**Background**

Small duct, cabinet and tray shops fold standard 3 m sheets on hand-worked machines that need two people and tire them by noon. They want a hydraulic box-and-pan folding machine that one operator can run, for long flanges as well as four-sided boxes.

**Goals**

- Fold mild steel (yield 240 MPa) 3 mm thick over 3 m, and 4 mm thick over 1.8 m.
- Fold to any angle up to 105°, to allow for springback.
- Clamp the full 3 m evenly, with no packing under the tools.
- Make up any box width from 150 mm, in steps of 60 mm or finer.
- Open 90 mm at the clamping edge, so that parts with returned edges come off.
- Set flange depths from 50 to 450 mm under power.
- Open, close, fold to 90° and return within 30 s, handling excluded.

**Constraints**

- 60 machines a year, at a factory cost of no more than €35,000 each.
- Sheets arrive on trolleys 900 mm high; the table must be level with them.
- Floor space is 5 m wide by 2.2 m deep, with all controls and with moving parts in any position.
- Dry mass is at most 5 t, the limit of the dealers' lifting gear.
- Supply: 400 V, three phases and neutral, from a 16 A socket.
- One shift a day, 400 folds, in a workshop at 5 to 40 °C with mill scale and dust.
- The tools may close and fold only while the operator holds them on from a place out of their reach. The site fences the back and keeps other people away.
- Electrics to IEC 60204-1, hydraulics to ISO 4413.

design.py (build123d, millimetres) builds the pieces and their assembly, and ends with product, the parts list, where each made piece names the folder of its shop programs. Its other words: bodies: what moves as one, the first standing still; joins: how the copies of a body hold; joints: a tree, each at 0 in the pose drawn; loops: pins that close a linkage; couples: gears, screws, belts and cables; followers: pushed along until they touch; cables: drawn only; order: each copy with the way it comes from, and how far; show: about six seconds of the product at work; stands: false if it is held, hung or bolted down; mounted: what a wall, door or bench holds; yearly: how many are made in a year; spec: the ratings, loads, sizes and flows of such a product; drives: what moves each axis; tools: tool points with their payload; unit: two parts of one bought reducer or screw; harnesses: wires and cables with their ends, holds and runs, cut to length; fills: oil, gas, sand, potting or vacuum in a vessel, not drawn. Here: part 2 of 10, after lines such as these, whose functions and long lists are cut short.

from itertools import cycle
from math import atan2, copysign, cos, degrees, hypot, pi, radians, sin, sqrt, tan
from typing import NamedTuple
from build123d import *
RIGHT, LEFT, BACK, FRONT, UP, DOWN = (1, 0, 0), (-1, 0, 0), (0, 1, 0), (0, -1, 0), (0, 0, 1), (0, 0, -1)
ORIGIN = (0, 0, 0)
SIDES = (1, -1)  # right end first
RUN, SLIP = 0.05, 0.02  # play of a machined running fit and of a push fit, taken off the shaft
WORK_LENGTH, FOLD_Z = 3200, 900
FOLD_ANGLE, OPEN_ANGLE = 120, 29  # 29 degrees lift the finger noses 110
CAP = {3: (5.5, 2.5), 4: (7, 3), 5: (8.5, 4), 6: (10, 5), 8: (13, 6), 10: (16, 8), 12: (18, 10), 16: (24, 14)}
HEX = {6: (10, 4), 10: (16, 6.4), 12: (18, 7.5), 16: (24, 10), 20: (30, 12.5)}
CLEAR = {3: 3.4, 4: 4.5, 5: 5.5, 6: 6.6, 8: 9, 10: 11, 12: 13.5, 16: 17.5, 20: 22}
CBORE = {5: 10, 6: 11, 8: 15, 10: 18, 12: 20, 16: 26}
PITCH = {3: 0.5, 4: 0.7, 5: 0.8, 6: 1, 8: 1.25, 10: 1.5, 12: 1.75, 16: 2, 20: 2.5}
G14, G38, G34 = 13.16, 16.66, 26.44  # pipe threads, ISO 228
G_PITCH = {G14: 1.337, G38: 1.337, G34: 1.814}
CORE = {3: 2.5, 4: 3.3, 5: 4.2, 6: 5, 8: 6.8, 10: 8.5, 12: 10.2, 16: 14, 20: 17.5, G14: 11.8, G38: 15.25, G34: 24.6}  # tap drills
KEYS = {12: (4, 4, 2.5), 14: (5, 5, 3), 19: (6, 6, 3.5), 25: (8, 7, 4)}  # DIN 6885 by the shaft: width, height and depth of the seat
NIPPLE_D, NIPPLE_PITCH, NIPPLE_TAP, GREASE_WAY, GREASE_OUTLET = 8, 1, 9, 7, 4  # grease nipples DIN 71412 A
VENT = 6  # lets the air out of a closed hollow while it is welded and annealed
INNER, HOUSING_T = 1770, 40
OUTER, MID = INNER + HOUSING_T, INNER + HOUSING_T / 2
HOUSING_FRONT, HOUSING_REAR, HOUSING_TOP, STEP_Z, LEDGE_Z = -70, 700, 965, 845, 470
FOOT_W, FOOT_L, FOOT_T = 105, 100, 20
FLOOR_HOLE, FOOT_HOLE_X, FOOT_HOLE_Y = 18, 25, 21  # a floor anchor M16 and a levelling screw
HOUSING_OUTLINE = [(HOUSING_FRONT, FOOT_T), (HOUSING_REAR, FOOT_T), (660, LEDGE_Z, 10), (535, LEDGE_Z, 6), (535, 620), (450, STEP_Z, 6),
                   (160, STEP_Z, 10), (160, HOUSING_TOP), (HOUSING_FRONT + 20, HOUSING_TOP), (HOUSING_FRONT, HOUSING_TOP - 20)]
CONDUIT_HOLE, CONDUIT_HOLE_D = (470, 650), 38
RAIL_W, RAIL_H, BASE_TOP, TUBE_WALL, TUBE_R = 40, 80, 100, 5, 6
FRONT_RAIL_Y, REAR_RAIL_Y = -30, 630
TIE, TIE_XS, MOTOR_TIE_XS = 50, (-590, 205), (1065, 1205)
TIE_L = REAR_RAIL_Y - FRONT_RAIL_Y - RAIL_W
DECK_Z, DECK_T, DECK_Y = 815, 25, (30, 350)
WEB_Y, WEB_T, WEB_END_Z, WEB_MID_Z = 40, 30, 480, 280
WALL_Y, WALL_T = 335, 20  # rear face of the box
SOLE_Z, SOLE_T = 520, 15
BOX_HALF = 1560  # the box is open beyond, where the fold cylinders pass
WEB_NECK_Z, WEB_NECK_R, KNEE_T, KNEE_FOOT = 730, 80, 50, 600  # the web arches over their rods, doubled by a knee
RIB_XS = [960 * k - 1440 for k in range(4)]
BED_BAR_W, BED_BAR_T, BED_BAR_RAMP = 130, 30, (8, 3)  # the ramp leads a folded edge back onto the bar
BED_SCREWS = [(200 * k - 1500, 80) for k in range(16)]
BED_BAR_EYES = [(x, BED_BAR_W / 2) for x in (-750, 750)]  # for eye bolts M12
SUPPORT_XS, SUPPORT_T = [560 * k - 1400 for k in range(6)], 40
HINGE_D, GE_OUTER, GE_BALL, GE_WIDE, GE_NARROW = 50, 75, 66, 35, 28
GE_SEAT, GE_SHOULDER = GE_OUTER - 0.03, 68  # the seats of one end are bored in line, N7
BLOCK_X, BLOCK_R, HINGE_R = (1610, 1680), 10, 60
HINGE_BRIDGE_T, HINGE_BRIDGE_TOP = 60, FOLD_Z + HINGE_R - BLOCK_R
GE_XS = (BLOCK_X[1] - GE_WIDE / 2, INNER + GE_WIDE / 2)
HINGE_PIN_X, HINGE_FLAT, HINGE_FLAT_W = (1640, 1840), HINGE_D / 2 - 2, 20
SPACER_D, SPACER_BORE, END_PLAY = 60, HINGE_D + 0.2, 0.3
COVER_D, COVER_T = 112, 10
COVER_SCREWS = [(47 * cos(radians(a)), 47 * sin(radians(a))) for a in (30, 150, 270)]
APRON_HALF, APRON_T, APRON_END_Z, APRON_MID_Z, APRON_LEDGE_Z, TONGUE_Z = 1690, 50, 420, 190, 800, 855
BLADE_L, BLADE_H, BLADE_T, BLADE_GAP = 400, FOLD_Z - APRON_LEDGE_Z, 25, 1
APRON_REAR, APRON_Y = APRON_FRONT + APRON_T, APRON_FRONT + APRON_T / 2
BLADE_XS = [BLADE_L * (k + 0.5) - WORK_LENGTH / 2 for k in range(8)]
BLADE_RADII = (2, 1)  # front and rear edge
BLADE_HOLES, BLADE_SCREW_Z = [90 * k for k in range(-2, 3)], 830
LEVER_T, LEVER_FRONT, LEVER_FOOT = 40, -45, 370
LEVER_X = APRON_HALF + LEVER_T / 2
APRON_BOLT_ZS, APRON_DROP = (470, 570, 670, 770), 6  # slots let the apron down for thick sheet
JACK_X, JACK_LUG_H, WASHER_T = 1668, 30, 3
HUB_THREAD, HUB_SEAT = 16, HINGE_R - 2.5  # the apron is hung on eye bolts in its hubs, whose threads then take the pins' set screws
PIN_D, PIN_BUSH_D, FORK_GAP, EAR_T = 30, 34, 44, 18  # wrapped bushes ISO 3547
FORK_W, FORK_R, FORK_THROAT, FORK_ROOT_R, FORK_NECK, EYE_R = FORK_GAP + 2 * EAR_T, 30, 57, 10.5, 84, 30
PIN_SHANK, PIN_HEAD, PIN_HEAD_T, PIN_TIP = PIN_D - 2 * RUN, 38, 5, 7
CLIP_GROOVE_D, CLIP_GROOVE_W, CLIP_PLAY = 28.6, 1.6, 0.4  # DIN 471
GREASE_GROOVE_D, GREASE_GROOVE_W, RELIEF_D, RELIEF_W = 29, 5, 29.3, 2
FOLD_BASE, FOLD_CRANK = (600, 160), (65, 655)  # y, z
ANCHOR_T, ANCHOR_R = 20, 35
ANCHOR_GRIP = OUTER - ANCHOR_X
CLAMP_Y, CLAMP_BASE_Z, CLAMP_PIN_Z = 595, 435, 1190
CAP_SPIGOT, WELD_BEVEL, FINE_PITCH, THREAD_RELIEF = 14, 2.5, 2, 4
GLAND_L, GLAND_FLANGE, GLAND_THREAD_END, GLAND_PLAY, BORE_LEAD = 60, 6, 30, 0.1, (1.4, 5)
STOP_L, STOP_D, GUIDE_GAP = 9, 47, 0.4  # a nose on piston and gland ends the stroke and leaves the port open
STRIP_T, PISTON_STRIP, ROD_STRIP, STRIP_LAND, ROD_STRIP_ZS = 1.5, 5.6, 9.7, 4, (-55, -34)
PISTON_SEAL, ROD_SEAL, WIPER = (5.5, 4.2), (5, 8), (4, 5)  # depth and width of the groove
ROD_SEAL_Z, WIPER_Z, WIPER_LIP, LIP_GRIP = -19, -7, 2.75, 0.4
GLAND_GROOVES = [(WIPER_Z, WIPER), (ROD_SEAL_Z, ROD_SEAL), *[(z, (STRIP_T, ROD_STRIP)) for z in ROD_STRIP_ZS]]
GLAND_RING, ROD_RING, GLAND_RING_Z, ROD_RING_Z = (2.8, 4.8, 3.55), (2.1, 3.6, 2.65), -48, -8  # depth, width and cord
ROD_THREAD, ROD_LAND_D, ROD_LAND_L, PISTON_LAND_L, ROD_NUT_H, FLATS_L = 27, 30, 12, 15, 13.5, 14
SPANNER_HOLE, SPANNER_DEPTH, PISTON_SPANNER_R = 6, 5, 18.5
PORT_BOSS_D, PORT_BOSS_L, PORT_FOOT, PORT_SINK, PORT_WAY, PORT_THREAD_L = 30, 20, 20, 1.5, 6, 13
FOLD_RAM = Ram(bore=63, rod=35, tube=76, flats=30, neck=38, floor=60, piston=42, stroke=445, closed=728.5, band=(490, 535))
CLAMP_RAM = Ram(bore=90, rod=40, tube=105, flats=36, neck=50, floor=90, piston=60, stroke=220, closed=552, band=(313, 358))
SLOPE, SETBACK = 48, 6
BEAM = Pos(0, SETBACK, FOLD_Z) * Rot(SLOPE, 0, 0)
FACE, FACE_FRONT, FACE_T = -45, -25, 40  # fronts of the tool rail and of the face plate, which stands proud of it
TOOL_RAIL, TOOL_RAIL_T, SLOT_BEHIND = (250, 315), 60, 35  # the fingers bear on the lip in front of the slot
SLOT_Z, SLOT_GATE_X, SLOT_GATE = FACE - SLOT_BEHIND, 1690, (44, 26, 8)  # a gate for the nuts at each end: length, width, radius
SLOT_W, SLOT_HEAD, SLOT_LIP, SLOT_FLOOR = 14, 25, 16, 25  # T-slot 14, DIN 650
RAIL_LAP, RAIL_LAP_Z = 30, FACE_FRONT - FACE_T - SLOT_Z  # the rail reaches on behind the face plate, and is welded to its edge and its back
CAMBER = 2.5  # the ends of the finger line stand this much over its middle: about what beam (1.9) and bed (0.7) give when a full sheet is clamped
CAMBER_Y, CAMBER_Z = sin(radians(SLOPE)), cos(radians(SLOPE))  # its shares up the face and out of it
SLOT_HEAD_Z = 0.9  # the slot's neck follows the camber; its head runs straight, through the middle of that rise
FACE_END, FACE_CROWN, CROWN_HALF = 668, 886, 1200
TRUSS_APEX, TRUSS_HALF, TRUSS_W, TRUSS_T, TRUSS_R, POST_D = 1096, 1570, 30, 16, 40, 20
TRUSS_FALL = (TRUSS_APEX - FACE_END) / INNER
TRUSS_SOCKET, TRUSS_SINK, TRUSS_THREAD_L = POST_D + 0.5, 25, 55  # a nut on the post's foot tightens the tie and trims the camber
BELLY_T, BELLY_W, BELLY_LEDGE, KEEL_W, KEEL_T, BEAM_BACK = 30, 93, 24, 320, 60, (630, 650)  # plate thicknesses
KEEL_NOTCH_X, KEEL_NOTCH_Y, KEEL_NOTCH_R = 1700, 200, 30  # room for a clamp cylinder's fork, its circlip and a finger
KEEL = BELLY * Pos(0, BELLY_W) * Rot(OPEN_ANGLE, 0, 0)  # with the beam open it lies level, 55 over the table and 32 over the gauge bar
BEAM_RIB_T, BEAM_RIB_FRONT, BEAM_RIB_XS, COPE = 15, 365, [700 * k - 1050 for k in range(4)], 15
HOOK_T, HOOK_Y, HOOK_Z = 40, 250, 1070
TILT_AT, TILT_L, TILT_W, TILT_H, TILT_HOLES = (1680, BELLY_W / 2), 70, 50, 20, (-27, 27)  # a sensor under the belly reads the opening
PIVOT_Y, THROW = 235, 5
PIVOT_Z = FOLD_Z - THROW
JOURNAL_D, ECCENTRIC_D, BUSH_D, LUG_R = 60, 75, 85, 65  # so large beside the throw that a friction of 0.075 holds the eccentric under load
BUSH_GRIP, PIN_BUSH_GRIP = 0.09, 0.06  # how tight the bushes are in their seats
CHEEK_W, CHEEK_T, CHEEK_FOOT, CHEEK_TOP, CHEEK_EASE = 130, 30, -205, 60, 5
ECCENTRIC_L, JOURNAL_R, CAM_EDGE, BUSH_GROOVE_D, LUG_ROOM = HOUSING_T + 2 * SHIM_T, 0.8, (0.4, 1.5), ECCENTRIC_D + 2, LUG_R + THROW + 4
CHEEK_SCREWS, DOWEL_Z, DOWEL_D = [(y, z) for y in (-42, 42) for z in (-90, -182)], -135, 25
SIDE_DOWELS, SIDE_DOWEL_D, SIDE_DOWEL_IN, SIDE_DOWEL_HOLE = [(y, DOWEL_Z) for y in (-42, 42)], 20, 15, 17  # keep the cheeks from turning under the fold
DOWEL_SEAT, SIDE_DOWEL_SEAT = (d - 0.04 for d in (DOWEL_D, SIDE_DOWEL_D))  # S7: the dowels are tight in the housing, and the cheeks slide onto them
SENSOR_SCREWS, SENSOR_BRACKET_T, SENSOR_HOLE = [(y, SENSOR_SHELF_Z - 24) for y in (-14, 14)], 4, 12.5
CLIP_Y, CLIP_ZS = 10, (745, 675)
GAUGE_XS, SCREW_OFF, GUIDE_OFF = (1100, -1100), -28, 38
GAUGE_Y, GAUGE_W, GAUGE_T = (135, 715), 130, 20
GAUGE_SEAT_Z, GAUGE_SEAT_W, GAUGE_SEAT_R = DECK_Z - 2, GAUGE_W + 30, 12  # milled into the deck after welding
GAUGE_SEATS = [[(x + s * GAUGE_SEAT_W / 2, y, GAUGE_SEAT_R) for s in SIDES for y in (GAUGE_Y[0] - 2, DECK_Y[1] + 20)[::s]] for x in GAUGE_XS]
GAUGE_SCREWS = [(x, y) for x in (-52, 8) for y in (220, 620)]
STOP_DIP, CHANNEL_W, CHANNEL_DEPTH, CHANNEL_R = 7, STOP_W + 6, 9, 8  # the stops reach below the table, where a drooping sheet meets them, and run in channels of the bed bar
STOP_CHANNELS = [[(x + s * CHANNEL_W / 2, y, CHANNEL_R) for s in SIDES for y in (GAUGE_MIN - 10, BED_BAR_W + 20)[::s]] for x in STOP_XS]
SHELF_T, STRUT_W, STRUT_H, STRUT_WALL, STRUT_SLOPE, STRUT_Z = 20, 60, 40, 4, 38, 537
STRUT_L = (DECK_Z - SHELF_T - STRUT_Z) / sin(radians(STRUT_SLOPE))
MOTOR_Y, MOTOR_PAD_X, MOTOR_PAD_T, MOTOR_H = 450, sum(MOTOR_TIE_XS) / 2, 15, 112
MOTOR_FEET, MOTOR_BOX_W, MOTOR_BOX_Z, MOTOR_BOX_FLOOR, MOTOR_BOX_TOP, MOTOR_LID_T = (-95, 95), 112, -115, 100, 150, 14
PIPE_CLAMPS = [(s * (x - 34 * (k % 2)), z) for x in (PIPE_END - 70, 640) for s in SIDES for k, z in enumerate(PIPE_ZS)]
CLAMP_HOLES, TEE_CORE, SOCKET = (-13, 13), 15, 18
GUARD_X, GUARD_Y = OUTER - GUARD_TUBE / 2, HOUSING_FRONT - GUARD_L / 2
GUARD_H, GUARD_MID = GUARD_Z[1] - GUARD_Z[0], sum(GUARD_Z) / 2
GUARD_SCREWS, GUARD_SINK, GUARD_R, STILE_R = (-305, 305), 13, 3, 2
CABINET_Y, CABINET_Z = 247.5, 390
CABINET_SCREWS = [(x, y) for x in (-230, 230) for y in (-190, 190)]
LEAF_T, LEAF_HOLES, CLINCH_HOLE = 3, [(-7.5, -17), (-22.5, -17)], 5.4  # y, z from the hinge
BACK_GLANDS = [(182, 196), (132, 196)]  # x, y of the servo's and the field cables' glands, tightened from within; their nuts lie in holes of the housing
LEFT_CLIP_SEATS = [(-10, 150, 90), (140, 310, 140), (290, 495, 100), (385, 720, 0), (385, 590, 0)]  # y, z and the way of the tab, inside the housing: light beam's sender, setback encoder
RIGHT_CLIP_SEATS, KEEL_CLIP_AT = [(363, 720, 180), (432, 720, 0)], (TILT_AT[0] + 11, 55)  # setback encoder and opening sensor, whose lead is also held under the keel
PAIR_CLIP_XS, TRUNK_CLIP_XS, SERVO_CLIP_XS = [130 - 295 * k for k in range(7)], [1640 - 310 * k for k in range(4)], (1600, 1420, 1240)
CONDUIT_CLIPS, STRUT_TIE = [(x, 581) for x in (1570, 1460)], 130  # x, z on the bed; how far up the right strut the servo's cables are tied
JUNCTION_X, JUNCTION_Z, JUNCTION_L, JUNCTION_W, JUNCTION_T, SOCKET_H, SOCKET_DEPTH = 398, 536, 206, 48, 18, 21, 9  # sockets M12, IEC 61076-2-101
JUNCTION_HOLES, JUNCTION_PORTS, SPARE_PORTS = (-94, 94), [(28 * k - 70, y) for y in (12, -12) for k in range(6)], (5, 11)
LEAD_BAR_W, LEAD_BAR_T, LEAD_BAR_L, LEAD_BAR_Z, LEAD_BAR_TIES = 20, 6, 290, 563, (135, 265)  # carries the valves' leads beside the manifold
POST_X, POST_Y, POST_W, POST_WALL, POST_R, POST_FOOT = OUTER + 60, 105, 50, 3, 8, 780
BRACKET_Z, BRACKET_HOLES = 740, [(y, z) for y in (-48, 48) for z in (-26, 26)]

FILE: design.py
# Features that many pieces share


def at(point, way=UP, across=None):
    """A place whose z points along way, and whose x along across."""
    return Plane(point, x_dir=across, z_dir=way).location


def spot(place, x=0, y=0, z=0):
    """A point of a local frame, in the machine's."""
    return tuple((place * Pos(x, y, z)).position)


def heading(place, way):
    """A direction of a local frame, in the machine's."""
    return tuple((place * Pos(*way)).position - place.position)


def both(size):
    return (-size / 2, size / 2)


def spread(count, pitch):
    return [pitch * (k - (count - 1) / 2) for k in range(count)]


def polar(r, angle):
    return (r * cos(radians(angle)), r * sin(radians(angle)))


def outline(plane, corners):
    """A polygon on a plane; a third number rounds that corner."""
    points = [c[:2] for c in corners]
    clockwise = sum(a[0] * b[1] - a[1] * b[0] for a, b in zip(points, points[1:] + points[:1])) < 0
    with BuildSketch(plane) as shape:
        Polygon(*(points[::-1] if clockwise else points), align=None)
        for u, v, r in (c for c in corners if len(c) == 3):
            fillet(shape.vertices().sort_by_distance((u, v, 0))[0], r)
    return shape.sketch


def rounded(plane, w, h, r, wall=0):
    """A rectangle with round corners; with a wall, the section of a tube."""
    with BuildSketch(plane) as shape:
        RectangleRounded(w, h, r)
        if wall:
            RectangleRounded(w - 2 * wall, h - 2 * wall, max(r - wall, 1), mode=Mode.SUBTRACT)
    return shape.sketch


def channel(plane, w, h, t):
    """The section of a sheet bent to a U, inside radius one thickness."""
    return outline(plane, [(-w / 2, h), (-w / 2, 0, 2 * t), (w / 2, 0, 2 * t), (w / 2, h), (w / 2 - t, h), (w / 2 - t, t, t), (t - w / 2, t, t), (t - w / 2, h)])


def hexagon(plane, flats):
    with BuildSketch(plane) as shape:
        RegularPolygon(flats / 2, 6, major_radius=False)
    return shape.sketch


def block(x, y, z, mode=Mode.ADD):
    with Locations((min(x), min(y), min(z))):
        Box(abs(x[1] - x[0]), abs(y[1] - y[0]), abs(z[1] - z[0]), align=Align.MIN, mode=mode)


def pocket(x, y, z):
    block(x, y, z, Mode.SUBTRACT)


def boss(d, places, way, length, mode=Mode.ADD):
    with Locations(*[at(p, way) for p in places]):
        Cylinder(d / 2, length, align=(Align.CENTER, Align.CENTER, Align.MIN), mode=mode)


def drill(d, places, way, depth):
    boss(d, places, way, depth, Mode.SUBTRACT)


def tap(d, places, way, depth):
    """A blind thread, drilled three pitches deeper."""
    drill(d, places, way, depth)
    drill(CORE[d], places, way, depth + round(3 * {**PITCH, **G_PITCH}[d]))


def pointed_hole(d, start, way, depth):
    """A blind hole that ends in the point of a drill of 140 degrees."""
    drill(d, [start], way, depth)
    with Locations(at(Vector(start) + Vector(way) * depth, way)):
        Cone(d / 2, 0, d / 2 * tan(radians(20)), align=(Align.CENTER, Align.CENTER, Align.MIN), mode=Mode.SUBTRACT)


def lead_in(d, places, way, size=1):
    """A chamfer of 45 degrees at the mouth of a hole."""
    with Locations(*[at(p, way) for p in places]):
        Cone(d / 2 + size, d / 2, size, align=(Align.CENTER, Align.CENTER, Align.MIN), mode=Mode.SUBTRACT)


def grease_way(z, way, outlets):
    """From a nipple's thread at z along a shaft's axis, and out toward -x at each outlet."""
    drill(NIPPLE_D, [(0, 0, z)], way, NIPPLE_TAP)
    drill(GREASE_WAY, [(0, 0, z)], way, max(abs(outlet - z) for outlet in outlets) + GREASE_OUTLET / 2 + 1)
    drill(GREASE_OUTLET, [(0, 0, outlet) for outlet in outlets], LEFT, ECCENTRIC_D)


def counterbore(screw, places, way, depth, sink):
    drill(CLEAR[screw], places, way, depth)
    drill(CBORE[screw], places, way, sink)


def turn(profile, mode=Mode.ADD):
    """Revolves (radius, z) corners about z."""
    revolve(outline(Plane.XZ, profile), Axis.Z, mode=mode)


def groove(d, root, z, width):
    """From a shaft or bore of diameter d to its root, between z and z + width."""
    turn([(d / 2, z), (root / 2, z), (root / 2, z + width), (d / 2, z + width)], Mode.SUBTRACT)


def round_socket(d, places, way):
    """The mouth of a connector M12 or M17, round its contact carrier."""
    drill(d, places, way, SOCKET_DEPTH)
    boss(d - 4, places, way, SOCKET_DEPTH)


def key_seat(d, z, side):
    """The floor of a key's seat in a shaft along z, on its +x (1) or -x (-1) side."""
    return at((side * (d / 2 - KEYS[d][2]), 0, z), (side, 0, 0), UP)


def keyway(d, length, side):
    """Through a hub that stands on z = 0."""
    width, height, seat = KEYS[d]
    pocket((0, side * (d / 2 - seat + height + 0.3)), both(width), (0, length))


def tray(w, h, depth, t):
    """A sheet on z = 0 with four sides folded up, relieved at the corners."""
    extrude(channel(Plane.XZ, w, depth, t), h / 2 - 2.5 * t, both=True)
    extrude(channel(Plane.YZ, h, depth, t), w / 2 - 2.5 * t, both=True)
    for s in SIDES:
        block((s * w / 2, s * (w / 2 - t)), both(h), (2.5 * t, depth))
        block(both(w - 2 * t - 0.4), (s * h / 2, s * (h / 2 - t)), (2.5 * t, depth))


def sleeve(outside, bore, length, edge=0):
    with BuildPart() as p:
        boss(outside, [ORIGIN], UP, length)
        drill(bore, [ORIGIN], UP, length)
        if edge:
            chamfer(p.edges().filter_by(GeomType.CIRCLE), edge)
    return p.part


# Standard parts


def make_cap_screw(d, length):
    head, key = CAP[d]
    with BuildPart() as p:
        turn([(0, -length), (d / 2, -length), (d / 2, 0), (head / 2, 0), (head / 2, 0.9 * d), (head / 2 - 0.1 * d, d), (0, d)])
        extrude(hexagon(Plane.XY.offset(d), key), -0.55 * d, mode=Mode.SUBTRACT)
    return p.part


def make_button_screw(d, length):
    head, height = 1.75 * d, 0.55 * d
    with BuildPart() as p:
        turn([(0, -length), (d / 2, -length), (d / 2, 0), (head / 2, 0), (head / 2, height, 0.85 * height), (0, height)])
        extrude(hexagon(Plane.XY.offset(height), 2 * d / 3), -0.35 * d, mode=Mode.SUBTRACT)
    return p.part


def make_countersunk_screw(d, length):
    head = 2.24 * d
    with BuildPart() as p:
        turn([(0, -length), (d / 2, -length), (d / 2, (d - head) / 2), (head / 2, 0), (0, 0)])
        extrude(hexagon(Plane.XY, 2 * d / 3), -0.4 * d, mode=Mode.SUBTRACT)
    return p.part


def make_hex_bolt(d, length):
    with BuildPart() as p:
        extrude(hexagon(Plane.XY, HEX[d][0]), HEX[d][1])
        boss(d, [ORIGIN], DOWN, length)
    return p.part


def make_nut(d, flats, height):
    with BuildPart() as p:
        extrude(hexagon(Plane.XY, flats), height)
        drill(d, [ORIGIN], UP, height)
    return p.part


def make_clinch_nut():
    with BuildPart() as p:
        turn([(2, -0.9), (CLINCH_HOLE / 2, -0.9), (CLINCH_HOLE / 2, 0), (3.95, 0), (3.95, 2), (2, 2)])
    return p.part


def make_washer(bore, outside, thickness):
    return sleeve(outside, bore, thickness)


def make_set_screw(d, length):
    with BuildPart() as p:
        boss(d, [ORIGIN], DOWN, length)
        extrude(hexagon(Plane.XY, d / 2), -d / 2, mode=Mode.SUBTRACT)
    return p.part


def make_dowel(d, length):
    with BuildPart() as p:
        boss(d, [ORIGIN], UP, length)
        chamfer(p.edges().filter_by(GeomType.CIRCLE), 1)
    return p.part


def make_key(d, length):
    """DIN 6885 A."""
    width, height, _ = KEYS[d]
    with BuildPart() as p:
        with BuildSketch():
            SlotOverall(length, width)
        extrude(amount=height)
    return p.part


def make_circlip():
    """DIN 471, 30 x 1.5."""
    with BuildPart() as p:
        with BuildSketch():
            with Locations((-0.7, 0)):
                Circle(17.1)
            with Locations((17, 0)):
                RectangleRounded(6, 13, 2)
            Circle(CLIP_GROOVE_D / 2, mode=Mode.SUBTRACT)
            with Locations((17, 0)):
                Rectangle(10, 2, mode=Mode.SUBTRACT)
            with Locations((17, 3.7), (17, -3.7)):
                Circle(1, mode=Mode.SUBTRACT)
        extrude(amount=1.5)
    return p.part


def make_grease_nipple():
    with BuildPart() as p:
        turn([(0, -5.5), (NIPPLE_D / 2, -5.5), (NIPPLE_D / 2, 3), (3, 3), (2.45, 4.4), (2.45, 5.8), (3.25, 6.8), (3.25, 7.9), (1.6, 10.5), (0, 10.5)])
        extrude(hexagon(Plane.XY, 9), 3)
        drill(2.5, [(0, 0, 3)], DOWN, 8.5)
    return p.part


# Frame: one weldment, stress-relieved, then milled and bored


def housing(right):
    with BuildPart() as p:
        extrude(outline(Plane.YZ, HOUSING_OUTLINE), HOUSING_T)
        drill(2 * LUG_ROOM, [(0, PIVOT_Y, FOLD_Z)], RIGHT, HOUSING_T)
        for d, y, z in ((GE_SEAT, 0, FOLD_Z), (PIN_D, *FOLD_BASE), (PIN_BUSH_D, CLAMP_Y, CLAMP_BASE_Z), (DOWEL_SEAT, PIVOT_Y, FOLD_Z + DOWEL_Z),
                        *[(SIDE_DOWEL_SEAT, PIVOT_Y + y, FOLD_Z + z) for y, z in SIDE_DOWELS]):
            drill(d, [(HOUSING_T, y, z)], LEFT, HOUSING_T)
            lead_in(d, [(HOUSING_T, y, z)], LEFT)
        drill(CLEAR[16], [(0, PIVOT_Y + y, FOLD_Z + z) for y, z in CHEEK_SCREWS], RIGHT, HOUSING_T)
        tap(6, [(HOUSING_T, y, FOLD_Z + z) for y, z in COVER_SCREWS], LEFT, 15)
        tap(10, [(GUARD_X - INNER, HOUSING_FRONT, GUARD_MID + z) for z in GUARD_SCREWS], BACK, 18)
        if right:
            drill(CONDUIT_HOLE_D, [(0, *CONDUIT_HOLE), *[(0, CABINET_Y + y, CABINET_Z + z) for y, z in BACK_GLANDS]], RIGHT, HOUSING_T)
            tap(8, [(HOUSING_T, CABINET_Y + y, CABINET_Z + z) for y, z in CABINET_SCREWS], LEFT, 17)
            tap(8, [(HOUSING_T, POST_Y + y, BRACKET_Z + z) for y, z in BRACKET_HOLES], LEFT, 17)
            tap(5, [(HOUSING_T, y, z) for y, z in SENSOR_SCREWS], LEFT, 11)
            tap(4, [(HOUSING_T, CLIP_Y, z) for z in CLIP_ZS], LEFT, 8)
            tap(4, [(0, y, z) for y, z, _ in RIGHT_CLIP_SEATS], RIGHT, 8)
        else:
            tap(4, [(0, y, z) for y, z, _ in LEFT_CLIP_SEATS], RIGHT, 8)
            mirror(about=Plane.YZ, mode=Mode.REPLACE)
    return p.part


def make_right_housing():
    return housing(True)


def make_left_housing():
    return housing(False)


def make_foot():
    with BuildPart() as p:
        extrude(rounded(Plane.XY, FOOT_W, FOOT_L, 5), FOOT_T)
        drill(FLOOR_HOLE, [(FOOT_HOLE_X, -FOOT_HOLE_Y, 0)], UP, FOOT_T)
        drill(16, [(FOOT_HOLE_X, FOOT_HOLE_Y, 0)], UP, FOOT_T)
    return p.part


def make_base_rail():
    with BuildPart() as p:
        extrude(rounded(Plane.YZ, RAIL_W, RAIL_H, TUBE_R, TUBE_WALL), INNER, both=True)
        drill(VENT, [(0, 0, -RAIL_H / 2)], UP, TUBE_WALL)
    return p.part


def make_cross_tie():
    with BuildPart() as p:
        extrude(rounded(Plane.XZ, TIE, TIE, TUBE_R, TUBE_WALL), TIE_L / 2, both=True)
        drill(VENT, [(0, 0, -TIE / 2)], UP, TUBE_WALL)
    return p.part


def make_motor_pad():
    """Foot holes of IEC 112M, 190 x 140."""
    with BuildPart() as p:
        extrude(rounded(Plane.XY, 175, 240, 5), MOTOR_PAD_T)
        drill(10, [(x - MOTOR_PAD_X, y, 0) for x in MOTOR_TIE_XS for y in MOTOR_FEET], UP, MOTOR_PAD_T)
    return p.part


def make_bed_web():
    top, neck = DECK_Z - DECK_T, WEB_NECK_Z
    with BuildPart() as p:
        with BuildSketch(Plane.XZ) as web:
            with BuildLine():
                Polyline((-BOX_HALF, WEB_END_Z), (-BOX_HALF, neck), (-INNER, neck), (-INNER, top), (INNER, top), (INNER, neck), (BOX_HALF, neck), (BOX_HALF, WEB_END_Z))
                ThreePointArc((BOX_HALF, WEB_END_Z), (0, WEB_MID_Z), (-BOX_HALF, WEB_END_Z))
            make_face()
            fillet([web.vertices().sort_by_distance((s * BOX_HALF, neck, 0))[0] for s in SIDES], WEB_NECK_R)
        extrude(amount=WEB_T, dir=BACK)
    return p.part


def make_bed_knee():
    """Lies on the back of the web, from the last rib to the housing"""
    top, heel = DECK_Z - DECK_T, RIB_XS[-1] + 25
    with BuildPart() as p:
        extrude(outline(Plane.XZ, [(heel, KNEE_FOOT, 20), (BOX_HALF, KNEE_FOOT), (BOX_HALF, WEB_NECK_Z, WEB_NECK_R), (INNER, WEB_NECK_Z), (INNER, top), (heel, top)]), KNEE_T / 2, both=True)
    return p.part


def make_bed_deck():
    with BuildPart() as p:
        block(both(2 * INNER), DECK_Y, (-DECK_T, 0))
        for s in SIDES:
            extrude(rounded(Plane((s * INNER, PIVOT_Y, 0)), 2 * CHEEK_T + 10, CHEEK_W + 10, 5), -DECK_T, mode=Mode.SUBTRACT)
        for seat in GAUGE_SEATS:
            extrude(outline(Plane.XY, seat), GAUGE_SEAT_Z - DECK_Z, mode=Mode.SUBTRACT)
        drill(8, [(x + dx, y, 0) for x in GAUGE_XS for dx, y in GAUGE_SCREWS if y < DECK_Y[1]], DOWN, DECK_T)
    return p.part


def make_bed_wall():
    with BuildPart() as p:
        block(both(2 * INNER), (-WALL_T, 0), (SOLE_Z - 10, DECK_Z - DECK_T))
        drill(6, [(x, 0, z + dz) for x, z in PIPE_CLAMPS for dz in CLAMP_HOLES], FRONT, WALL_T)
        tap(4, [(x, 0, SOLE_Z) for x in (*PAIR_CLIP_XS, *TRUNK_CLIP_XS, *SERVO_CLIP_XS)], FRONT, 9)
        tap(4, [(JUNCTION_X + x, 0, JUNCTION_Z) for x in JUNCTION_HOLES] + [(x, 0, z) for x, z in CONDUIT_CLIPS], FRONT, 9)
    return p.part


def make_bed_sole():
    with BuildPart() as p:
        block(both(2 * BOX_HALF), (WEB_Y + WEB_T, WALL_Y - WALL_T), (0, SOLE_T))
    return p.part


def make_bed_rib():
    """A diaphragm of the box, its corners cut to pass the long seams"""
    with BuildPart() as p:
        block(both(SOLE_T), (WEB_Y + WEB_T, WALL_Y - WALL_T), (SOLE_Z + SOLE_T, DECK_Z - DECK_T))
        chamfer(p.edges().filter_by(Axis.X), 20)
    return p.part


def make_bed_riser():
    height = FOLD_Z - BED_BAR_T - DECK_Z
    with BuildPart() as p:
        block(both(2 * BLOCK_X[0]), (DECK_Y[0], BED_BAR_W), (0, height))
        tap(12, [(x, y, height) for x, y in BED_SCREWS], DOWN, 24)
    return p.part


def make_bed_bar():
    with BuildPart() as p:
        extrude(outline(Plane.YZ, [(0, 0), (0, -BED_BAR_T), (BED_BAR_W, -BED_BAR_T), (BED_BAR_W, -BED_BAR_RAMP[1]), (BED_BAR_W - BED_BAR_RAMP[0], 0)]), WORK_LENGTH / 2, both=True)
        counterbore(12, [(x, y, 0) for x, y in BED_SCREWS], DOWN, BED_BAR_T, 14)
        drill(12, [(x, y, 0) for x, y in BED_BAR_EYES], DOWN, BED_BAR_T)
        for corners in STOP_CHANNELS:
            extrude(outline(Plane.XY, corners), -CHANNEL_DEPTH, mode=Mode.SUBTRACT)
    return p.part


def make_sheet_support():
    """Level with the bed bar; a ramp leads the sheet's edge onto it."""
    height, front, rear = FOLD_Z - DECK_Z, BED_BAR_W + 8, DECK_Y[1] - 10
    with BuildPart() as p:
        extrude(outline(Plane.YZ, [(front, 0), (rear, 0), (rear, height - 6), (rear - 6, height), (front + 12, height), (front, height - 4)]), SUPPORT_T / 2, both=True)
    return p.part


def make_right_hinge_block():
    """Stands on the deck at the riser's end and takes the inner bearing of an apron hinge; its seat opens toward +x."""
    half, seat, foot = (BLOCK_X[1] - BLOCK_X[0]) / 2, (GE_WIDE + GE_NARROW) / 2, DECK_Z - FOLD_Z
    with BuildPart() as p:
        extrude(outline(Plane.YZ, [polar(HINGE_R, 245), (DECK_Y[0], foot), (BED_BAR_W, foot), (BED_BAR_W, HINGE_R, BLOCK_R), (0, HINGE_R)]), half, both=True)
        boss(2 * HINGE_R, [(half, 0, 0)], LEFT, 2 * half)
        drill(GE_SEAT, [(half, 0, 0)], LEFT, seat)
        lead_in(GE_SEAT, [(half, 0, 0)], LEFT)
        drill(GE_SHOULDER, [(half, 0, 0)], LEFT, seat + 14)
    return p.part


def make_left_hinge_block():
    with BuildPart() as p:
        add(make_right_hinge_block())
        mirror(about=Plane.YZ, mode=Mode.REPLACE)
    return p.part


def make_hinge_bridge():
    """Behind the apron's arm it carries the load of riser and hinge block on into the housing."""
    with BuildPart() as p:
        block(both(INNER - BLOCK_X[1]), (BED_BAR_W - HINGE_BRIDGE_T, BED_BAR_W), (0, HINGE_BRIDGE_TOP - DECK_Z))
    return p.part


def make_anchor_lug():
    """With the boss on the housing it carries a fold cylinder's eye"""
    seat, rail = BASE_TOP - FOLD_BASE[1], REAR_RAIL_Y - RAIL_W / 2 - FOLD_BASE[0]
    with BuildPart() as p:
        extrude(outline(Plane.YZ, [(-ANCHOR_R, 0), (-ANCHOR_R, seat - 30), (rail, seat - 60), (rail, seat), (ANCHOR_R, seat), (ANCHOR_R, 0)]), ANCHOR_T / 2, both=True)
        boss(2 * ANCHOR_R, [(-ANCHOR_T / 2, 0, 0)], RIGHT, ANCHOR_T)
        drill(PIN_D, [(-ANCHOR_T / 2, 0, 0)], RIGHT, ANCHOR_T)
    return p.part


def make_anchor_boss():
    return sleeve(2 * ANCHOR_R, PIN_D, INNER - APRON_HALF - LEVER_T - 1)


def make_lead_bar():
    """Flat bar, welded to the bed's wall at the origin"""
    with BuildPart() as p:
        block(both(LEAD_BAR_W), (0, LEAD_BAR_L), (0, LEAD_BAR_T))
    return p.part

def make_gauge_strut():
    """A tube along z, sawn to the bed's wall at the origin and to the shelf at its other end."""
    foot, head = -STRUT_H * tan(radians(STRUT_SLOPE)), STRUT_H / tan(radians(STRUT_SLOPE))
    with BuildPart() as p:
        extrude(rounded(Plane.XY.offset(-STRUT_H), STRUT_W, STRUT_H, TUBE_R, STRUT_WALL), STRUT_L + 2 * STRUT_H)
        extrude(outline(Plane.YZ, [(-STRUT_H, -foot), (STRUT_H, foot), (STRUT_H, STRUT_L + head), (-STRUT_H, STRUT_L - head)]), STRUT_W, both=True, mode=Mode.INTERSECT)
        drill(VENT, [(0, STRUT_H / 2, STRUT_L / 2)], FRONT, STRUT_WALL)
    return p.part


def make_gauge_shelf():
    with BuildPart() as p:
        block(both(GAUGE_W + 10), (DECK_Y[1], GAUGE_Y[1] - 10), (-SHELF_T, GAUGE_SEAT_Z - DECK_Z))
        drill(8, [(x, y, 0) for x, y in GAUGE_SCREWS if y > DECK_Y[1]], DOWN, SHELF_T)
    return p.part


# Apron and its hinges


def make_apron():
    half, flat = WORK_LENGTH / 2, JACK_X - 20
    with BuildPart() as p:
        with BuildSketch(Plane.XZ):
            with BuildLine():
                Polyline((-flat, APRON_END_Z), (-APRON_HALF, APRON_END_Z), (-APRON_HALF, APRON_LEDGE_Z), (-half, APRON_LEDGE_Z), (-half, TONGUE_Z),
                         (half, TONGUE_Z), (half, APRON_LEDGE_Z), (APRON_HALF, APRON_LEDGE_Z), (APRON_HALF, APRON_END_Z), (flat, APRON_END_Z))
                ThreePointArc((flat, APRON_END_Z), (0, APRON_MID_Z), (-flat, APRON_END_Z))
            make_face()
        extrude(amount=APRON_T, dir=BACK)
        pocket(both(2 * APRON_HALF), (0, BLADE_T), (APRON_LEDGE_Z, TONGUE_Z))
        drill(10, [(x + dx, BLADE_T, BLADE_SCREW_Z) for x in BLADE_XS for dx in BLADE_HOLES], BACK, APRON_T - BLADE_T)
        for s in SIDES:
            tap(20, [(s * APRON_HALF, APRON_T / 2, z) for z in APRON_BOLT_ZS], (-s, 0, 0), 32)
    return p.part


def make_apron_blade():
    with BuildPart() as p:
        extrude(outline(Plane.YZ, [(0, -BLADE_H), (BLADE_T, -BLADE_H), (BLADE_T, 0, BLADE_RADII[1]), (0, 0, BLADE_RADII[0])]), BLADE_L / 2 - 0.1, both=True)
        counterbore(10, [(x, 0, BLADE_SCREW_Z - FOLD_Z) for x in BLADE_HOLES], BACK, BLADE_T, 12)
    return p.part


def make_apron_arm():
    """Hinge bracket and crank in one; origin on the hinge axis."""
    y, z, foot, side = FOLD_CRANK[0], FOLD_CRANK[1] - FOLD_Z, LEVER_FOOT - FOLD_Z, -LEVER_T / 2
    with BuildPart() as p:
        extrude(outline(Plane.YZ, [(LEVER_FRONT, 0), (LEVER_FRONT, foot, 6), (APRON_REAR, foot), (APRON_REAR, z - 70, 20), (y, z - ANCHOR_R), (y, z + ANCHOR_R),
                                   (APRON_REAR, z + ANCHOR_R, 12), (APRON_REAR, 0)]), LEVER_T / 2, both=True)
        boss(2 * HINGE_R, [(side, 0, 0)], RIGHT, LEVER_T)
        boss(2 * ANCHOR_R, [(side, y, z)], RIGHT, LEVER_T)
        drill(HINGE_D, [(side, 0, 0)], RIGHT, LEVER_T)
        drill(PIN_BUSH_D, [(side, y, z)], RIGHT, LEVER_T)
        pocket(both(LEVER_T), both(HINGE_R), (HUB_SEAT, HINGE_R))
        drill(HUB_THREAD, [ORIGIN], UP, HINGE_R)
        with BuildSketch(Plane.YZ):
            with Locations(*[(APRON_Y, bolt - FOLD_Z - APRON_DROP / 2) for bolt in APRON_BOLT_ZS]):
                SlotCenterToCenter(APRON_DROP, CLEAR[20], rotation=90)
        extrude(amount=LEVER_T / 2, both=True, mode=Mode.SUBTRACT)
    return p.part


def make_jack_lug():
    with BuildPart() as p:
        block(both(2 * (APRON_HALF - JACK_X)), (LEVER_FRONT + 6 - APRON_Y, APRON_T / 2), (0, JACK_LUG_H))
        drill(16, [ORIGIN], UP, JACK_LUG_H)
    return p.part


def make_hinge_pin():
    """Turns with the apron: a set screw bears on its flat."""
    length, r, flat = HINGE_PIN_X[1] - HINGE_PIN_X[0], (HINGE_D - SLIP) / 2, LEVER_X - HINGE_PIN_X[0]
    with BuildPart() as p:
        turn([(0, 0), (r - 1.5, 0), (r, 4), (r, length - 1), (r - 1, length), (0, length)])
        pocket((HINGE_FLAT, r), both(HINGE_D), (flat - HINGE_FLAT_W / 2, flat + HINGE_FLAT_W / 2))
        tap(12, [(0, 0, length)], DOWN, 20)  # for a puller
    return p.part


def make_hinge_bearing_outer():
    with BuildPart() as p:
        Cylinder(GE_OUTER / 2, GE_NARROW)
        Sphere(GE_BALL / 2 + RUN, mode=Mode.SUBTRACT)
    return p.part


def make_hinge_bearing_inner():
    with BuildPart() as p:
        Sphere(GE_BALL / 2)
        Box(GE_OUTER, GE_OUTER, GE_WIDE, mode=Mode.INTERSECT)
        Cylinder(HINGE_D / 2, GE_WIDE, mode=Mode.SUBTRACT)
    return p.part


def make_hinge_spacer():
    return sleeve(SPACER_D, SPACER_BORE, INNER - APRON_HALF - LEVER_T - END_PLAY, 0.5)


def make_hinge_thrust_ring():
    """Between arm and inner bearing, which it keeps against its shoulder."""
    return sleeve(SPACER_D, SPACER_BORE, APRON_HALF - BLOCK_X[1] - END_PLAY, 0.5)


def make_bearing_cover():
    spigot = OUTER - GE_XS[1] - GE_NARROW / 2
    with BuildPart() as p:
        turn([(HINGE_D / 2 + 0.5, 0), (GE_SHOULDER / 2, 0), (GE_SHOULDER / 2, -spigot), (GE_OUTER / 2 - RUN, -spigot), (GE_OUTER / 2 - RUN, 0), (COVER_D / 2, 0),
              (COVER_D / 2, COVER_T - 1), (COVER_D / 2 - 1, COVER_T), (HINGE_D / 2 + 0.5, COVER_T)])
        counterbore(6, [(x, y, COVER_T) for x, y in COVER_SCREWS], DOWN, COVER_T, 6.5)
    return p.part


# Cylinders: pins along x, rods along z, ports G3/8 toward +x


def make_cylinder_barrel(ram):
    """Honed tube; a cone behind the gland's thread leads the seals into the bore."""
    r, bore, thread, foot, end = ram.tube / 2, ram.bore / 2, ram.thread / 2, ram.floor - CAP_SPIGOT, ram.top - GLAND_FLANGE
    relief = ram.top - GLAND_THREAD_END - THREAD_RELIEF
    with BuildPart() as p:
        turn([(bore, foot), (r - WELD_BEVEL, foot), (r, foot + WELD_BEVEL), (r, end - 0.5), (r - 0.5, end), (thread, end), (thread, relief), (bore + BORE_LEAD[0], relief), (bore, relief - BORE_LEAD[1])])
        groove(ram.thread, ram.thread + 0.5, relief, THREAD_RELIEF)
        groove(ram.tube, ram.tube - 1, ram.band[0], ram.band[1] - ram.band[0])
        drill(PORT_FOOT + 0.2, ram.ports, RIGHT, PORT_SINK)
        drill(PORT_WAY, ram.ports, LEFT, bore)
    return p.part


def make_cylinder_cap(ram):
    r, spigot, seam = ram.tube / 2, (ram.bore - GLAND_PLAY) / 2, ram.floor - CAP_SPIGOT
    with BuildPart() as p:
        turn([(0, ram.neck), (r - 0.5, ram.neck), (r, ram.neck + 0.5), (r, seam - WELD_BEVEL), (r - WELD_BEVEL, seam), (spigot, seam), (spigot, ram.floor - 1), (spigot - 1, ram.floor), (0, ram.floor)])
    return p.part


def pin_lug(neck, thickness, bore):
    """Round about the pin, and narrower where it is welded to the cap."""
    with BuildPart() as p:
        extrude(outline(Plane.YZ, [(-EYE_R, 0), (EYE_R, 0), (EYE_R - 6, neck), (6 - EYE_R, neck)]), thickness / 2, both=True)
        boss(2 * EYE_R, [(-thickness / 2, 0, 0)], RIGHT, thickness)
        drill(bore, [(-thickness / 2, 0, 0)], RIGHT, thickness)
    return p.part


def make_fold_cylinder_eye():
    return pin_lug(FOLD_RAM.neck, LEVER_T, PIN_BUSH_D)


def make_clamp_cylinder_ear():
    return pin_lug(CLAMP_RAM.neck, EAR_T, PIN_D)


def make_port_boss():
    """Port G3/8, ISO 1179-1; the cone at its foot takes the weld."""
    r, foot = PORT_BOSS_D / 2, PORT_FOOT / 2
    with BuildPart() as p:
        turn([(PORT_WAY / 2, 0), (foot, 0), (foot, PORT_SINK), (r, PORT_SINK + r - foot), (r, PORT_BOSS_L - 1), (r - 1, PORT_BOSS_L), (PORT_WAY / 2, PORT_BOSS_L)])
        tap(G38, [(0, 0, PORT_BOSS_L)], DOWN, PORT_THREAD_L)
    return p.part


def make_cylinder_gland(ram):
    """Screws into the barrel until its flange seats; origin in its outer face, which has two holes for a pin spanner."""
    r, thread, land, bore = ram.tube / 2, ram.thread / 2, (ram.bore - GLAND_PLAY) / 2, (ram.rod + GUIDE_GAP) / 2
    nose = STOP_L - GLAND_L
    with BuildPart() as p:
        turn([(bore, -GLAND_L), (land - 4, -GLAND_L), (land - 4, nose), (land - 0.5, nose), (land, nose + 1), (land, -GLAND_THREAD_END), (thread - 1.5, -GLAND_THREAD_END),
              (thread, 1.5 - GLAND_THREAD_END), (thread, -GLAND_FLANGE), (r, -GLAND_FLANGE), (r, -1), (r - 1, 0), (bore, 0)])
        groove(ram.thread, ram.thread - 3, -GLAND_FLANGE - THREAD_RELIEF, THREAD_RELIEF)
        groove(ram.bore, ram.bore - 2 * GLAND_RING[0], GLAND_RING_Z, GLAND_RING[1])
        for z, (depth, width) in GLAND_GROOVES:
            groove(ram.rod, ram.rod + 2 * depth, z, width)
        drill(ram.rod + 2 * WIPER_LIP, [ORIGIN], DOWN, -WIPER_Z)
        for place in ram.spanner:
            pointed_hole(SPANNER_HOLE, place, DOWN, SPANNER_DEPTH)
    return p.part


def make_piston(ram):
    """Screwed onto the rod up to its shoulder, and locked by a set screw in the nose."""
    r, nose, land, length = (ram.bore - GUIDE_GAP) / 2, STOP_D / 2, ROD_LAND_D / 2, ram.piston
    with BuildPart() as p:
        turn([(ROD_THREAD / 2, 0), (nose - 0.5, 0), (nose, 0.5), (nose, STOP_L), (r - 1, STOP_L), (r, STOP_L + 1), (r, length - 1), (r - 1, length),
              (land + 0.6, length), (land, length - 2), (land, length - PISTON_LAND_L), (ROD_THREAD / 2, length - PISTON_LAND_L)])
        groove(ram.bore, ram.bore - 2 * PISTON_SEAL[0], ram.seal, PISTON_SEAL[1])
        for z in ram.strips:
            groove(ram.bore, ram.bore - 2 * STRIP_T, z, PISTON_STRIP)
        drill(4, [(0, 0, STOP_L / 2)], FRONT, nose)
        for s in SIDES:
            pointed_hole(SPANNER_HOLE, (s * PISTON_SPANNER_R, 0, 0), UP, SPANNER_DEPTH)
    return p.part


def make_cylinder_rod(ram):
    """Origin at the piston's nose. The spanner flats lie on a neck, over which the gland's seals pass unharmed."""
    r, neck, thread, land = (ram.rod - RUN) / 2, ram.rod / 2 - 0.5, ROD_THREAD / 2, (ROD_LAND_D - RUN) / 2
    step, tip = ram.piston - ROD_LAND_L, ram.closed - ram.floor - FORK_THROAT - 1
    with BuildPart() as p:
        turn([(0, 0.5), (thread - 1.5, 0.5), (thread, 2), (thread, step), (land - 0.5, step), (land, step + 0.5), (land, ram.piston), (r, ram.piston), (r, ram.shoulder - FLATS_L - 2),
              (neck, ram.shoulder - FLATS_L), (neck, ram.shoulder - 1), (neck - 1, ram.shoulder), (thread, ram.shoulder), (thread, tip - 1.5), (thread - 1.5, tip), (0, tip)])
        for z in (step - THREAD_RELIEF, ram.shoulder):
            groove(ROD_THREAD, ROD_THREAD - 3, z, THREAD_RELIEF)
        groove(ROD_LAND_D, ROD_LAND_D - 2 * ROD_RING[0], ram.piston + ROD_RING_Z, ROD_RING[1])
        for s in SIDES:
            pocket((s * ram.flats / 2, s * ram.rod), both(ram.rod), (ram.shoulder - FLATS_L, ram.shoulder))
    return p.part


def make_rod_fork():
    """Origin on its pin; the rod is screwed in from -z."""
    with BuildPart() as p:
        block(both(FORK_W), both(2 * FORK_R), (-FORK_NECK, 0))
        boss(2 * FORK_R, [(-FORK_W / 2, 0, 0)], RIGHT, FORK_W)
        extrude(rounded(Plane.XZ, FORK_GAP, 2 * FORK_THROAT, FORK_ROOT_R), FORK_R, both=True, mode=Mode.SUBTRACT)
        drill(PIN_D, [(-FORK_W / 2, 0, 0)], RIGHT, FORK_W)
        drill(ROD_THREAD, [ORIGIN], DOWN, FORK_NECK)
    return p.part


def make_o_ring(bore, depth, width, cord):
    """Unsqueezed, on the root of a groove that begins at z = 0."""
    with BuildPart() as p:
        with Locations((0, 0, width / 2)):
            Torus((bore + cord) / 2 - depth, cord / 2)
    return p.part


def make_piston_seal(ram):
    """A slide ring on a rubber ring that spreads it."""
    bore, (depth, width) = ram.bore / 2, PISTON_SEAL
    side = [(-depth, 0.8), (1.5 - depth, 1.7), (-2.2, 0.8), (-2.2, 2), (-0.4, 2), (0.7, 0.8)]
    with BuildPart() as p:
        turn([(bore + r, width / 2 + s * z) for s in SIDES for r, z in side[::s]])
    return p.part


def make_rod_seal(ram):
    """A U-ring whose lips face the oil at z = 0."""
    r, (depth, width) = ram.rod / 2, ROD_SEAL
    side = [(0.5, 4), (1.4, 0.5), (depth / 2 + LIP_GRIP, 1.3), (depth / 2 - 0.1, 4.5), (depth / 2 - 0.1, width)]
    with BuildPart() as p:
        turn([(r + depth / 2 + s * x, z) for s in SIDES for x, z in side[::s]])
    return p.part


def make_wiper(ram):
    r, (depth, width) = ram.rod / 2, WIPER
    with BuildPart() as p:
        turn([(r + 0.5, 0), (r + depth, 0), (r + depth, width), (r + WIPER_LIP, width), (r + WIPER_LIP, -WIPER_Z), (r - 0.5, 2 - WIPER_Z), (r + 0.5, width)])
    return p.part


def make_guide_strip(groove_root, running, width):
    """Cut from the roll and laid into its groove; the play lies on its running face."""
    bore, outside = sorted((groove_root, running))
    with BuildPart() as p:
        add(sleeve(outside, bore, width - 0.1))
        pocket((0, outside), both(2), (0, width))
    return p.part


def make_piston_guide(ram):
    return make_guide_strip(ram.bore - 2 * STRIP_T, ram.bore - RUN, PISTON_STRIP)


def make_rod_guide(ram):
    return make_guide_strip(ram.rod + 2 * STRIP_T, ram.rod + RUN, ROD_STRIP)


def make_pin_bush():
    return sleeve(PIN_BUSH_D + PIN_BUSH_GRIP, PIN_D, LEVER_T, 0.6)


def headed_pin(grip, eye, nipple, way):
    """The head seats on z = 0 and a circlip holds the tip; grease runs from the nipple's end to a groove in the middle of the eye."""
    r, head, tip = PIN_SHANK / 2, PIN_HEAD / 2, grip + PIN_TIP
    with BuildPart() as p:
        turn([(0, -PIN_HEAD_T), (head - 1, -PIN_HEAD_T), (head, 1 - PIN_HEAD_T), (head, 0), (r, 0), (r, tip - 2), (r - 1, tip), (0, tip)])
        groove(PIN_SHANK, RELIEF_D, 0, RELIEF_W)
        groove(PIN_SHANK, GREASE_GROOVE_D, eye - GREASE_GROOVE_W / 2, GREASE_GROOVE_W)
        groove(PIN_SHANK, CLIP_GROOVE_D, grip + CLIP_PLAY, CLIP_GROOVE_W)
        grease_way(nipple, way, [eye])
    return p.part


def make_cylinder_pin():
    return headed_pin(FORK_W, FORK_W / 2, -PIN_HEAD_T, UP)


def make_anchor_pin():
    return headed_pin(ANCHOR_GRIP, OUTER - LEVER_X, ANCHOR_GRIP + PIN_TIP, DOWN)


# Clamping beam: a welded box of four plates and the tool rail between two arms


def truss_line(x):
    return TRUSS_APEX - TRUSS_FALL * abs(x)


def make_beam_face():
    shoulder = truss_line(CROWN_HALF)
    with BuildPart() as p:
        with BuildSketch():
            with BuildLine():
                Polyline((-CROWN_HALF, shoulder), (-INNER, FACE_END), (-INNER, TOOL_RAIL[1]), (INNER, TOOL_RAIL[1]), (INNER, FACE_END), (CROWN_HALF, shoulder))
                Line((-POST_D, FACE_CROWN), (POST_D, FACE_CROWN))  # a seat for the post's nut
                for s in SIDES:
                    TangentArc((s * POST_D, FACE_CROWN), (s * CROWN_HALF, shoulder), tangent=(s, 0))
            make_face()
        extrude(amount=FACE_T, dir=DOWN)
        drill(TRUSS_SOCKET, [(0, FACE_CROWN, -FACE_T / 2)], FRONT, TRUSS_SINK + 5)
    return p.part


def camber(x):
    return CAMBER * (2 * x / WORK_LENGTH) ** 2


def cambered(plane, half, levels, share):
    """A band between two arcs that rise toward its ends by a share of the camber."""
    with BuildSketch(plane) as band:
        with BuildLine():
            lower, upper = [ThreePointArc(*[(x, level + share * camber(x)) for x in (-half, 0, half)]) for level in levels]
            for end in (0, 1):
                Line(lower @ end, upper @ end)
        make_face()
    return band.sketch


def make_tool_rail():
    """Front, lower edge and the slot's neck are milled to the camber; the T-slot runs from gate to gate"""
    height, rough = TOOL_RAIL[1] - TOOL_RAIL[0], SLOT_BEHIND + CAMBER
    with BuildPart() as p:
        block(both(2 * INNER), (-CAMBER, height + RAIL_LAP), (SLOT_BEHIND - TOOL_RAIL_T, rough))
        pocket(both(2 * INNER), (height, height + RAIL_LAP), (RAIL_LAP_Z, rough))
        pocket(both(2 * SLOT_GATE_X), (SLOT_LIP, SLOT_FLOOR), [SLOT_HEAD_Z + z for z in both(SLOT_HEAD)])
        for s in SIDES:
            extrude(rounded(Plane((s * SLOT_GATE_X, 0, SLOT_HEAD_Z), RIGHT, BACK), *SLOT_GATE), SLOT_FLOOR, both=True, mode=Mode.SUBTRACT)
        extrude(cambered(Plane.XZ, SLOT_GATE_X, both(SLOT_W), CAMBER_Z), SLOT_FLOOR, both=True, mode=Mode.SUBTRACT)
        extrude(cambered(Plane.XZ, OUTER, (SLOT_BEHIND, rough + CAMBER), CAMBER_Z), height + RAIL_LAP, both=True, mode=Mode.SUBTRACT)
        extrude(cambered(Plane.XY, OUTER, (-3 * CAMBER, 0), CAMBER_Y), TOOL_RAIL_T, both=True, mode=Mode.SUBTRACT)
    return p.part


def make_beam_belly():
    """Level; bevelled to the back of the tool rail and to the keel, each bevel ending in a land for the weld."""
    front, rear, land = 1 / tan(radians(SLOPE)), tan(radians(OPEN_ANGLE)), 3
    with BuildPart() as p:
        extrude(outline(Plane.YZ, [(land * front, 0), (BELLY_W - land * rear, 0), (BELLY_W - land * rear, land), (BELLY_W - BELLY_T * rear, BELLY_T),
                                   (BELLY_T * front, BELLY_T), (land * front, land)]), INNER, both=True)
        tap(5, [(TILT_AT[0] + x, TILT_AT[1], 0) for x in TILT_HOLES], UP, 12)
    return p.part


def make_beam_keel():
    """The thick chord of the box, opposite the face plate; it reaches back to the tails of the arms."""
    end = [(INNER, 0), (INNER, KEEL_NOTCH_Y), (KEEL_NOTCH_X, KEEL_NOTCH_Y, KEEL_NOTCH_R), (KEEL_NOTCH_X, KEEL_W)]
    with BuildPart() as p:
        extrude(outline(Plane.XY, [(s * x, *rest) for s in SIDES for x, *rest in end[::s]]), KEEL_T)
        tap(4, [(*KEEL_CLIP_AT, 0)], UP, 8)
    return p.part


def box_section(front, rear):
    """Between face plate and keel, from one y of the beam's frame to another."""
    _, keel_y, keel_z = spot(BEAM.inverse() * KEEL, z=KEEL_T)
    return [*[(y, keel_z - (y - keel_y) * tan(radians(SLOPE - OPEN_ANGLE))) for y in (front, rear)], *[(y, FACE_FRONT - FACE_T) for y in (rear, front)]]


def make_beam_back():
    """Square to the face plate, and bevelled to the keel."""
    with BuildPart() as p:
        extrude(outline(Plane.YZ, box_section(*BEAM_BACK)), INNER, both=True)
    return p.part


def make_beam_rib():
    """A diaphragm of the beam's box, its corners cut to pass the long seams"""
    with BuildPart() as p:
        extrude(outline(Plane.YZ, box_section(BEAM_RIB_FRONT, BEAM_BACK[0])), BEAM_RIB_T / 2, both=True)
        chamfer(p.edges().filter_by(Axis.X).group_by(Axis.Y)[-1], COPE)
    return p.part


def make_beam_arm():
    """Origin on the pivot; the cylinder pushes its tail up to clamp."""
    side = -HOUSING_T / 2
    with BuildPart() as p:
        extrude(outline(Plane.YZ, [(-LUG_R, 0), (0, -20), (50, -10), (320, 218, 40), (327, 257, 10), (405, 257, 25), (415, 315, 30), (260, 510, 25), (-70, 150, 20)]), HOUSING_T / 2, both=True)
        boss(2 * LUG_R, [(side, 0, 0)], RIGHT, HOUSING_T)
        drill(BUSH_D, [(side, 0, 0)], RIGHT, HOUSING_T)
        drill(PIN_BUSH_D, [(side, CLAMP_Y - PIVOT_Y, CLAMP_PIN_Z - PIVOT_Z)], RIGHT, HOUSING_T)
    return p.part


def make_lifting_hook():
    """Open downward for a sling; origin on the arm, level with the middle of the throat."""
    reach, throat, crown, foot, tip = 60, 25, 60, -50, -18
    with BuildPart() as p:
        with BuildSketch(Plane.XZ):
            with BuildLine():
                Polyline((reach - throat, 0), (reach - throat, -15), (10, foot), (0, foot), (0, 15))
                ThreePointArc((0, 15), (reach - 10, crown), (reach + throat + 14, tip))
                Polyline((reach + throat + 14, tip), (reach + throat, tip), (reach + throat, 0))
                ThreePointArc((reach + throat, 0), (reach, throat), (reach - throat, 0))
            make_face()
            fillet(vertices().filter_by_position(Axis.Y, tip - 1, tip + 1), 5)
        extrude(amount=HOOK_T / 2, both=True)
    return p.part


def make_truss_tie():
    """Flat bar 30 x 16, bent once over the post; origin at the corner of its underside."""
    fall, lean = TRUSS_FALL * TRUSS_HALF, atan2(TRUSS_FALL, 1)
    x, y = TRUSS_HALF + TRUSS_T * sin(lean), TRUSS_T * cos(lean) - fall
    with BuildPart() as p:
        extrude(outline(Plane.XY, [(-TRUSS_HALF, -fall), (0, 0, TRUSS_R), (TRUSS_HALF, -fall), (x, y), (0, TRUSS_T / cos(lean), TRUSS_R + TRUSS_T), (-x, y)]), -TRUSS_W)
    return p.part


def make_truss_post():
    """Welded under the tie; origin where its threaded foot enters the face plate."""
    r, top = POST_D / 2, truss_line(POST_D / 2) - FACE_CROWN
    with BuildPart() as p:
        turn([(0, -TRUSS_SINK), (r - 2, -TRUSS_SINK), (r, 2 - TRUSS_SINK), (r, top), (0, top)])
    return p.part


def make_rating_plate():
    with BuildPart() as p:
        extrude(rounded(Plane.XY, 110, 85, 3), 1)
    return p.part


def make_warning_plate():
    with BuildPart() as p:
        extrude(rounded(Plane.XY, 110, 100, 3), 1)
    return p.part


def make_opening_sensor():
    """Its lead leaves along y."""
    with BuildPart() as p:
        extrude(rounded(Plane.XY, TILT_L, TILT_W, 5), TILT_H)
        boss(12, [(0, TILT_W / 2, TILT_H / 2)], BACK, 12)
        drill(CLEAR[5], [(x, 0, 0) for x in TILT_HOLES], UP, TILT_H)
    return p.part
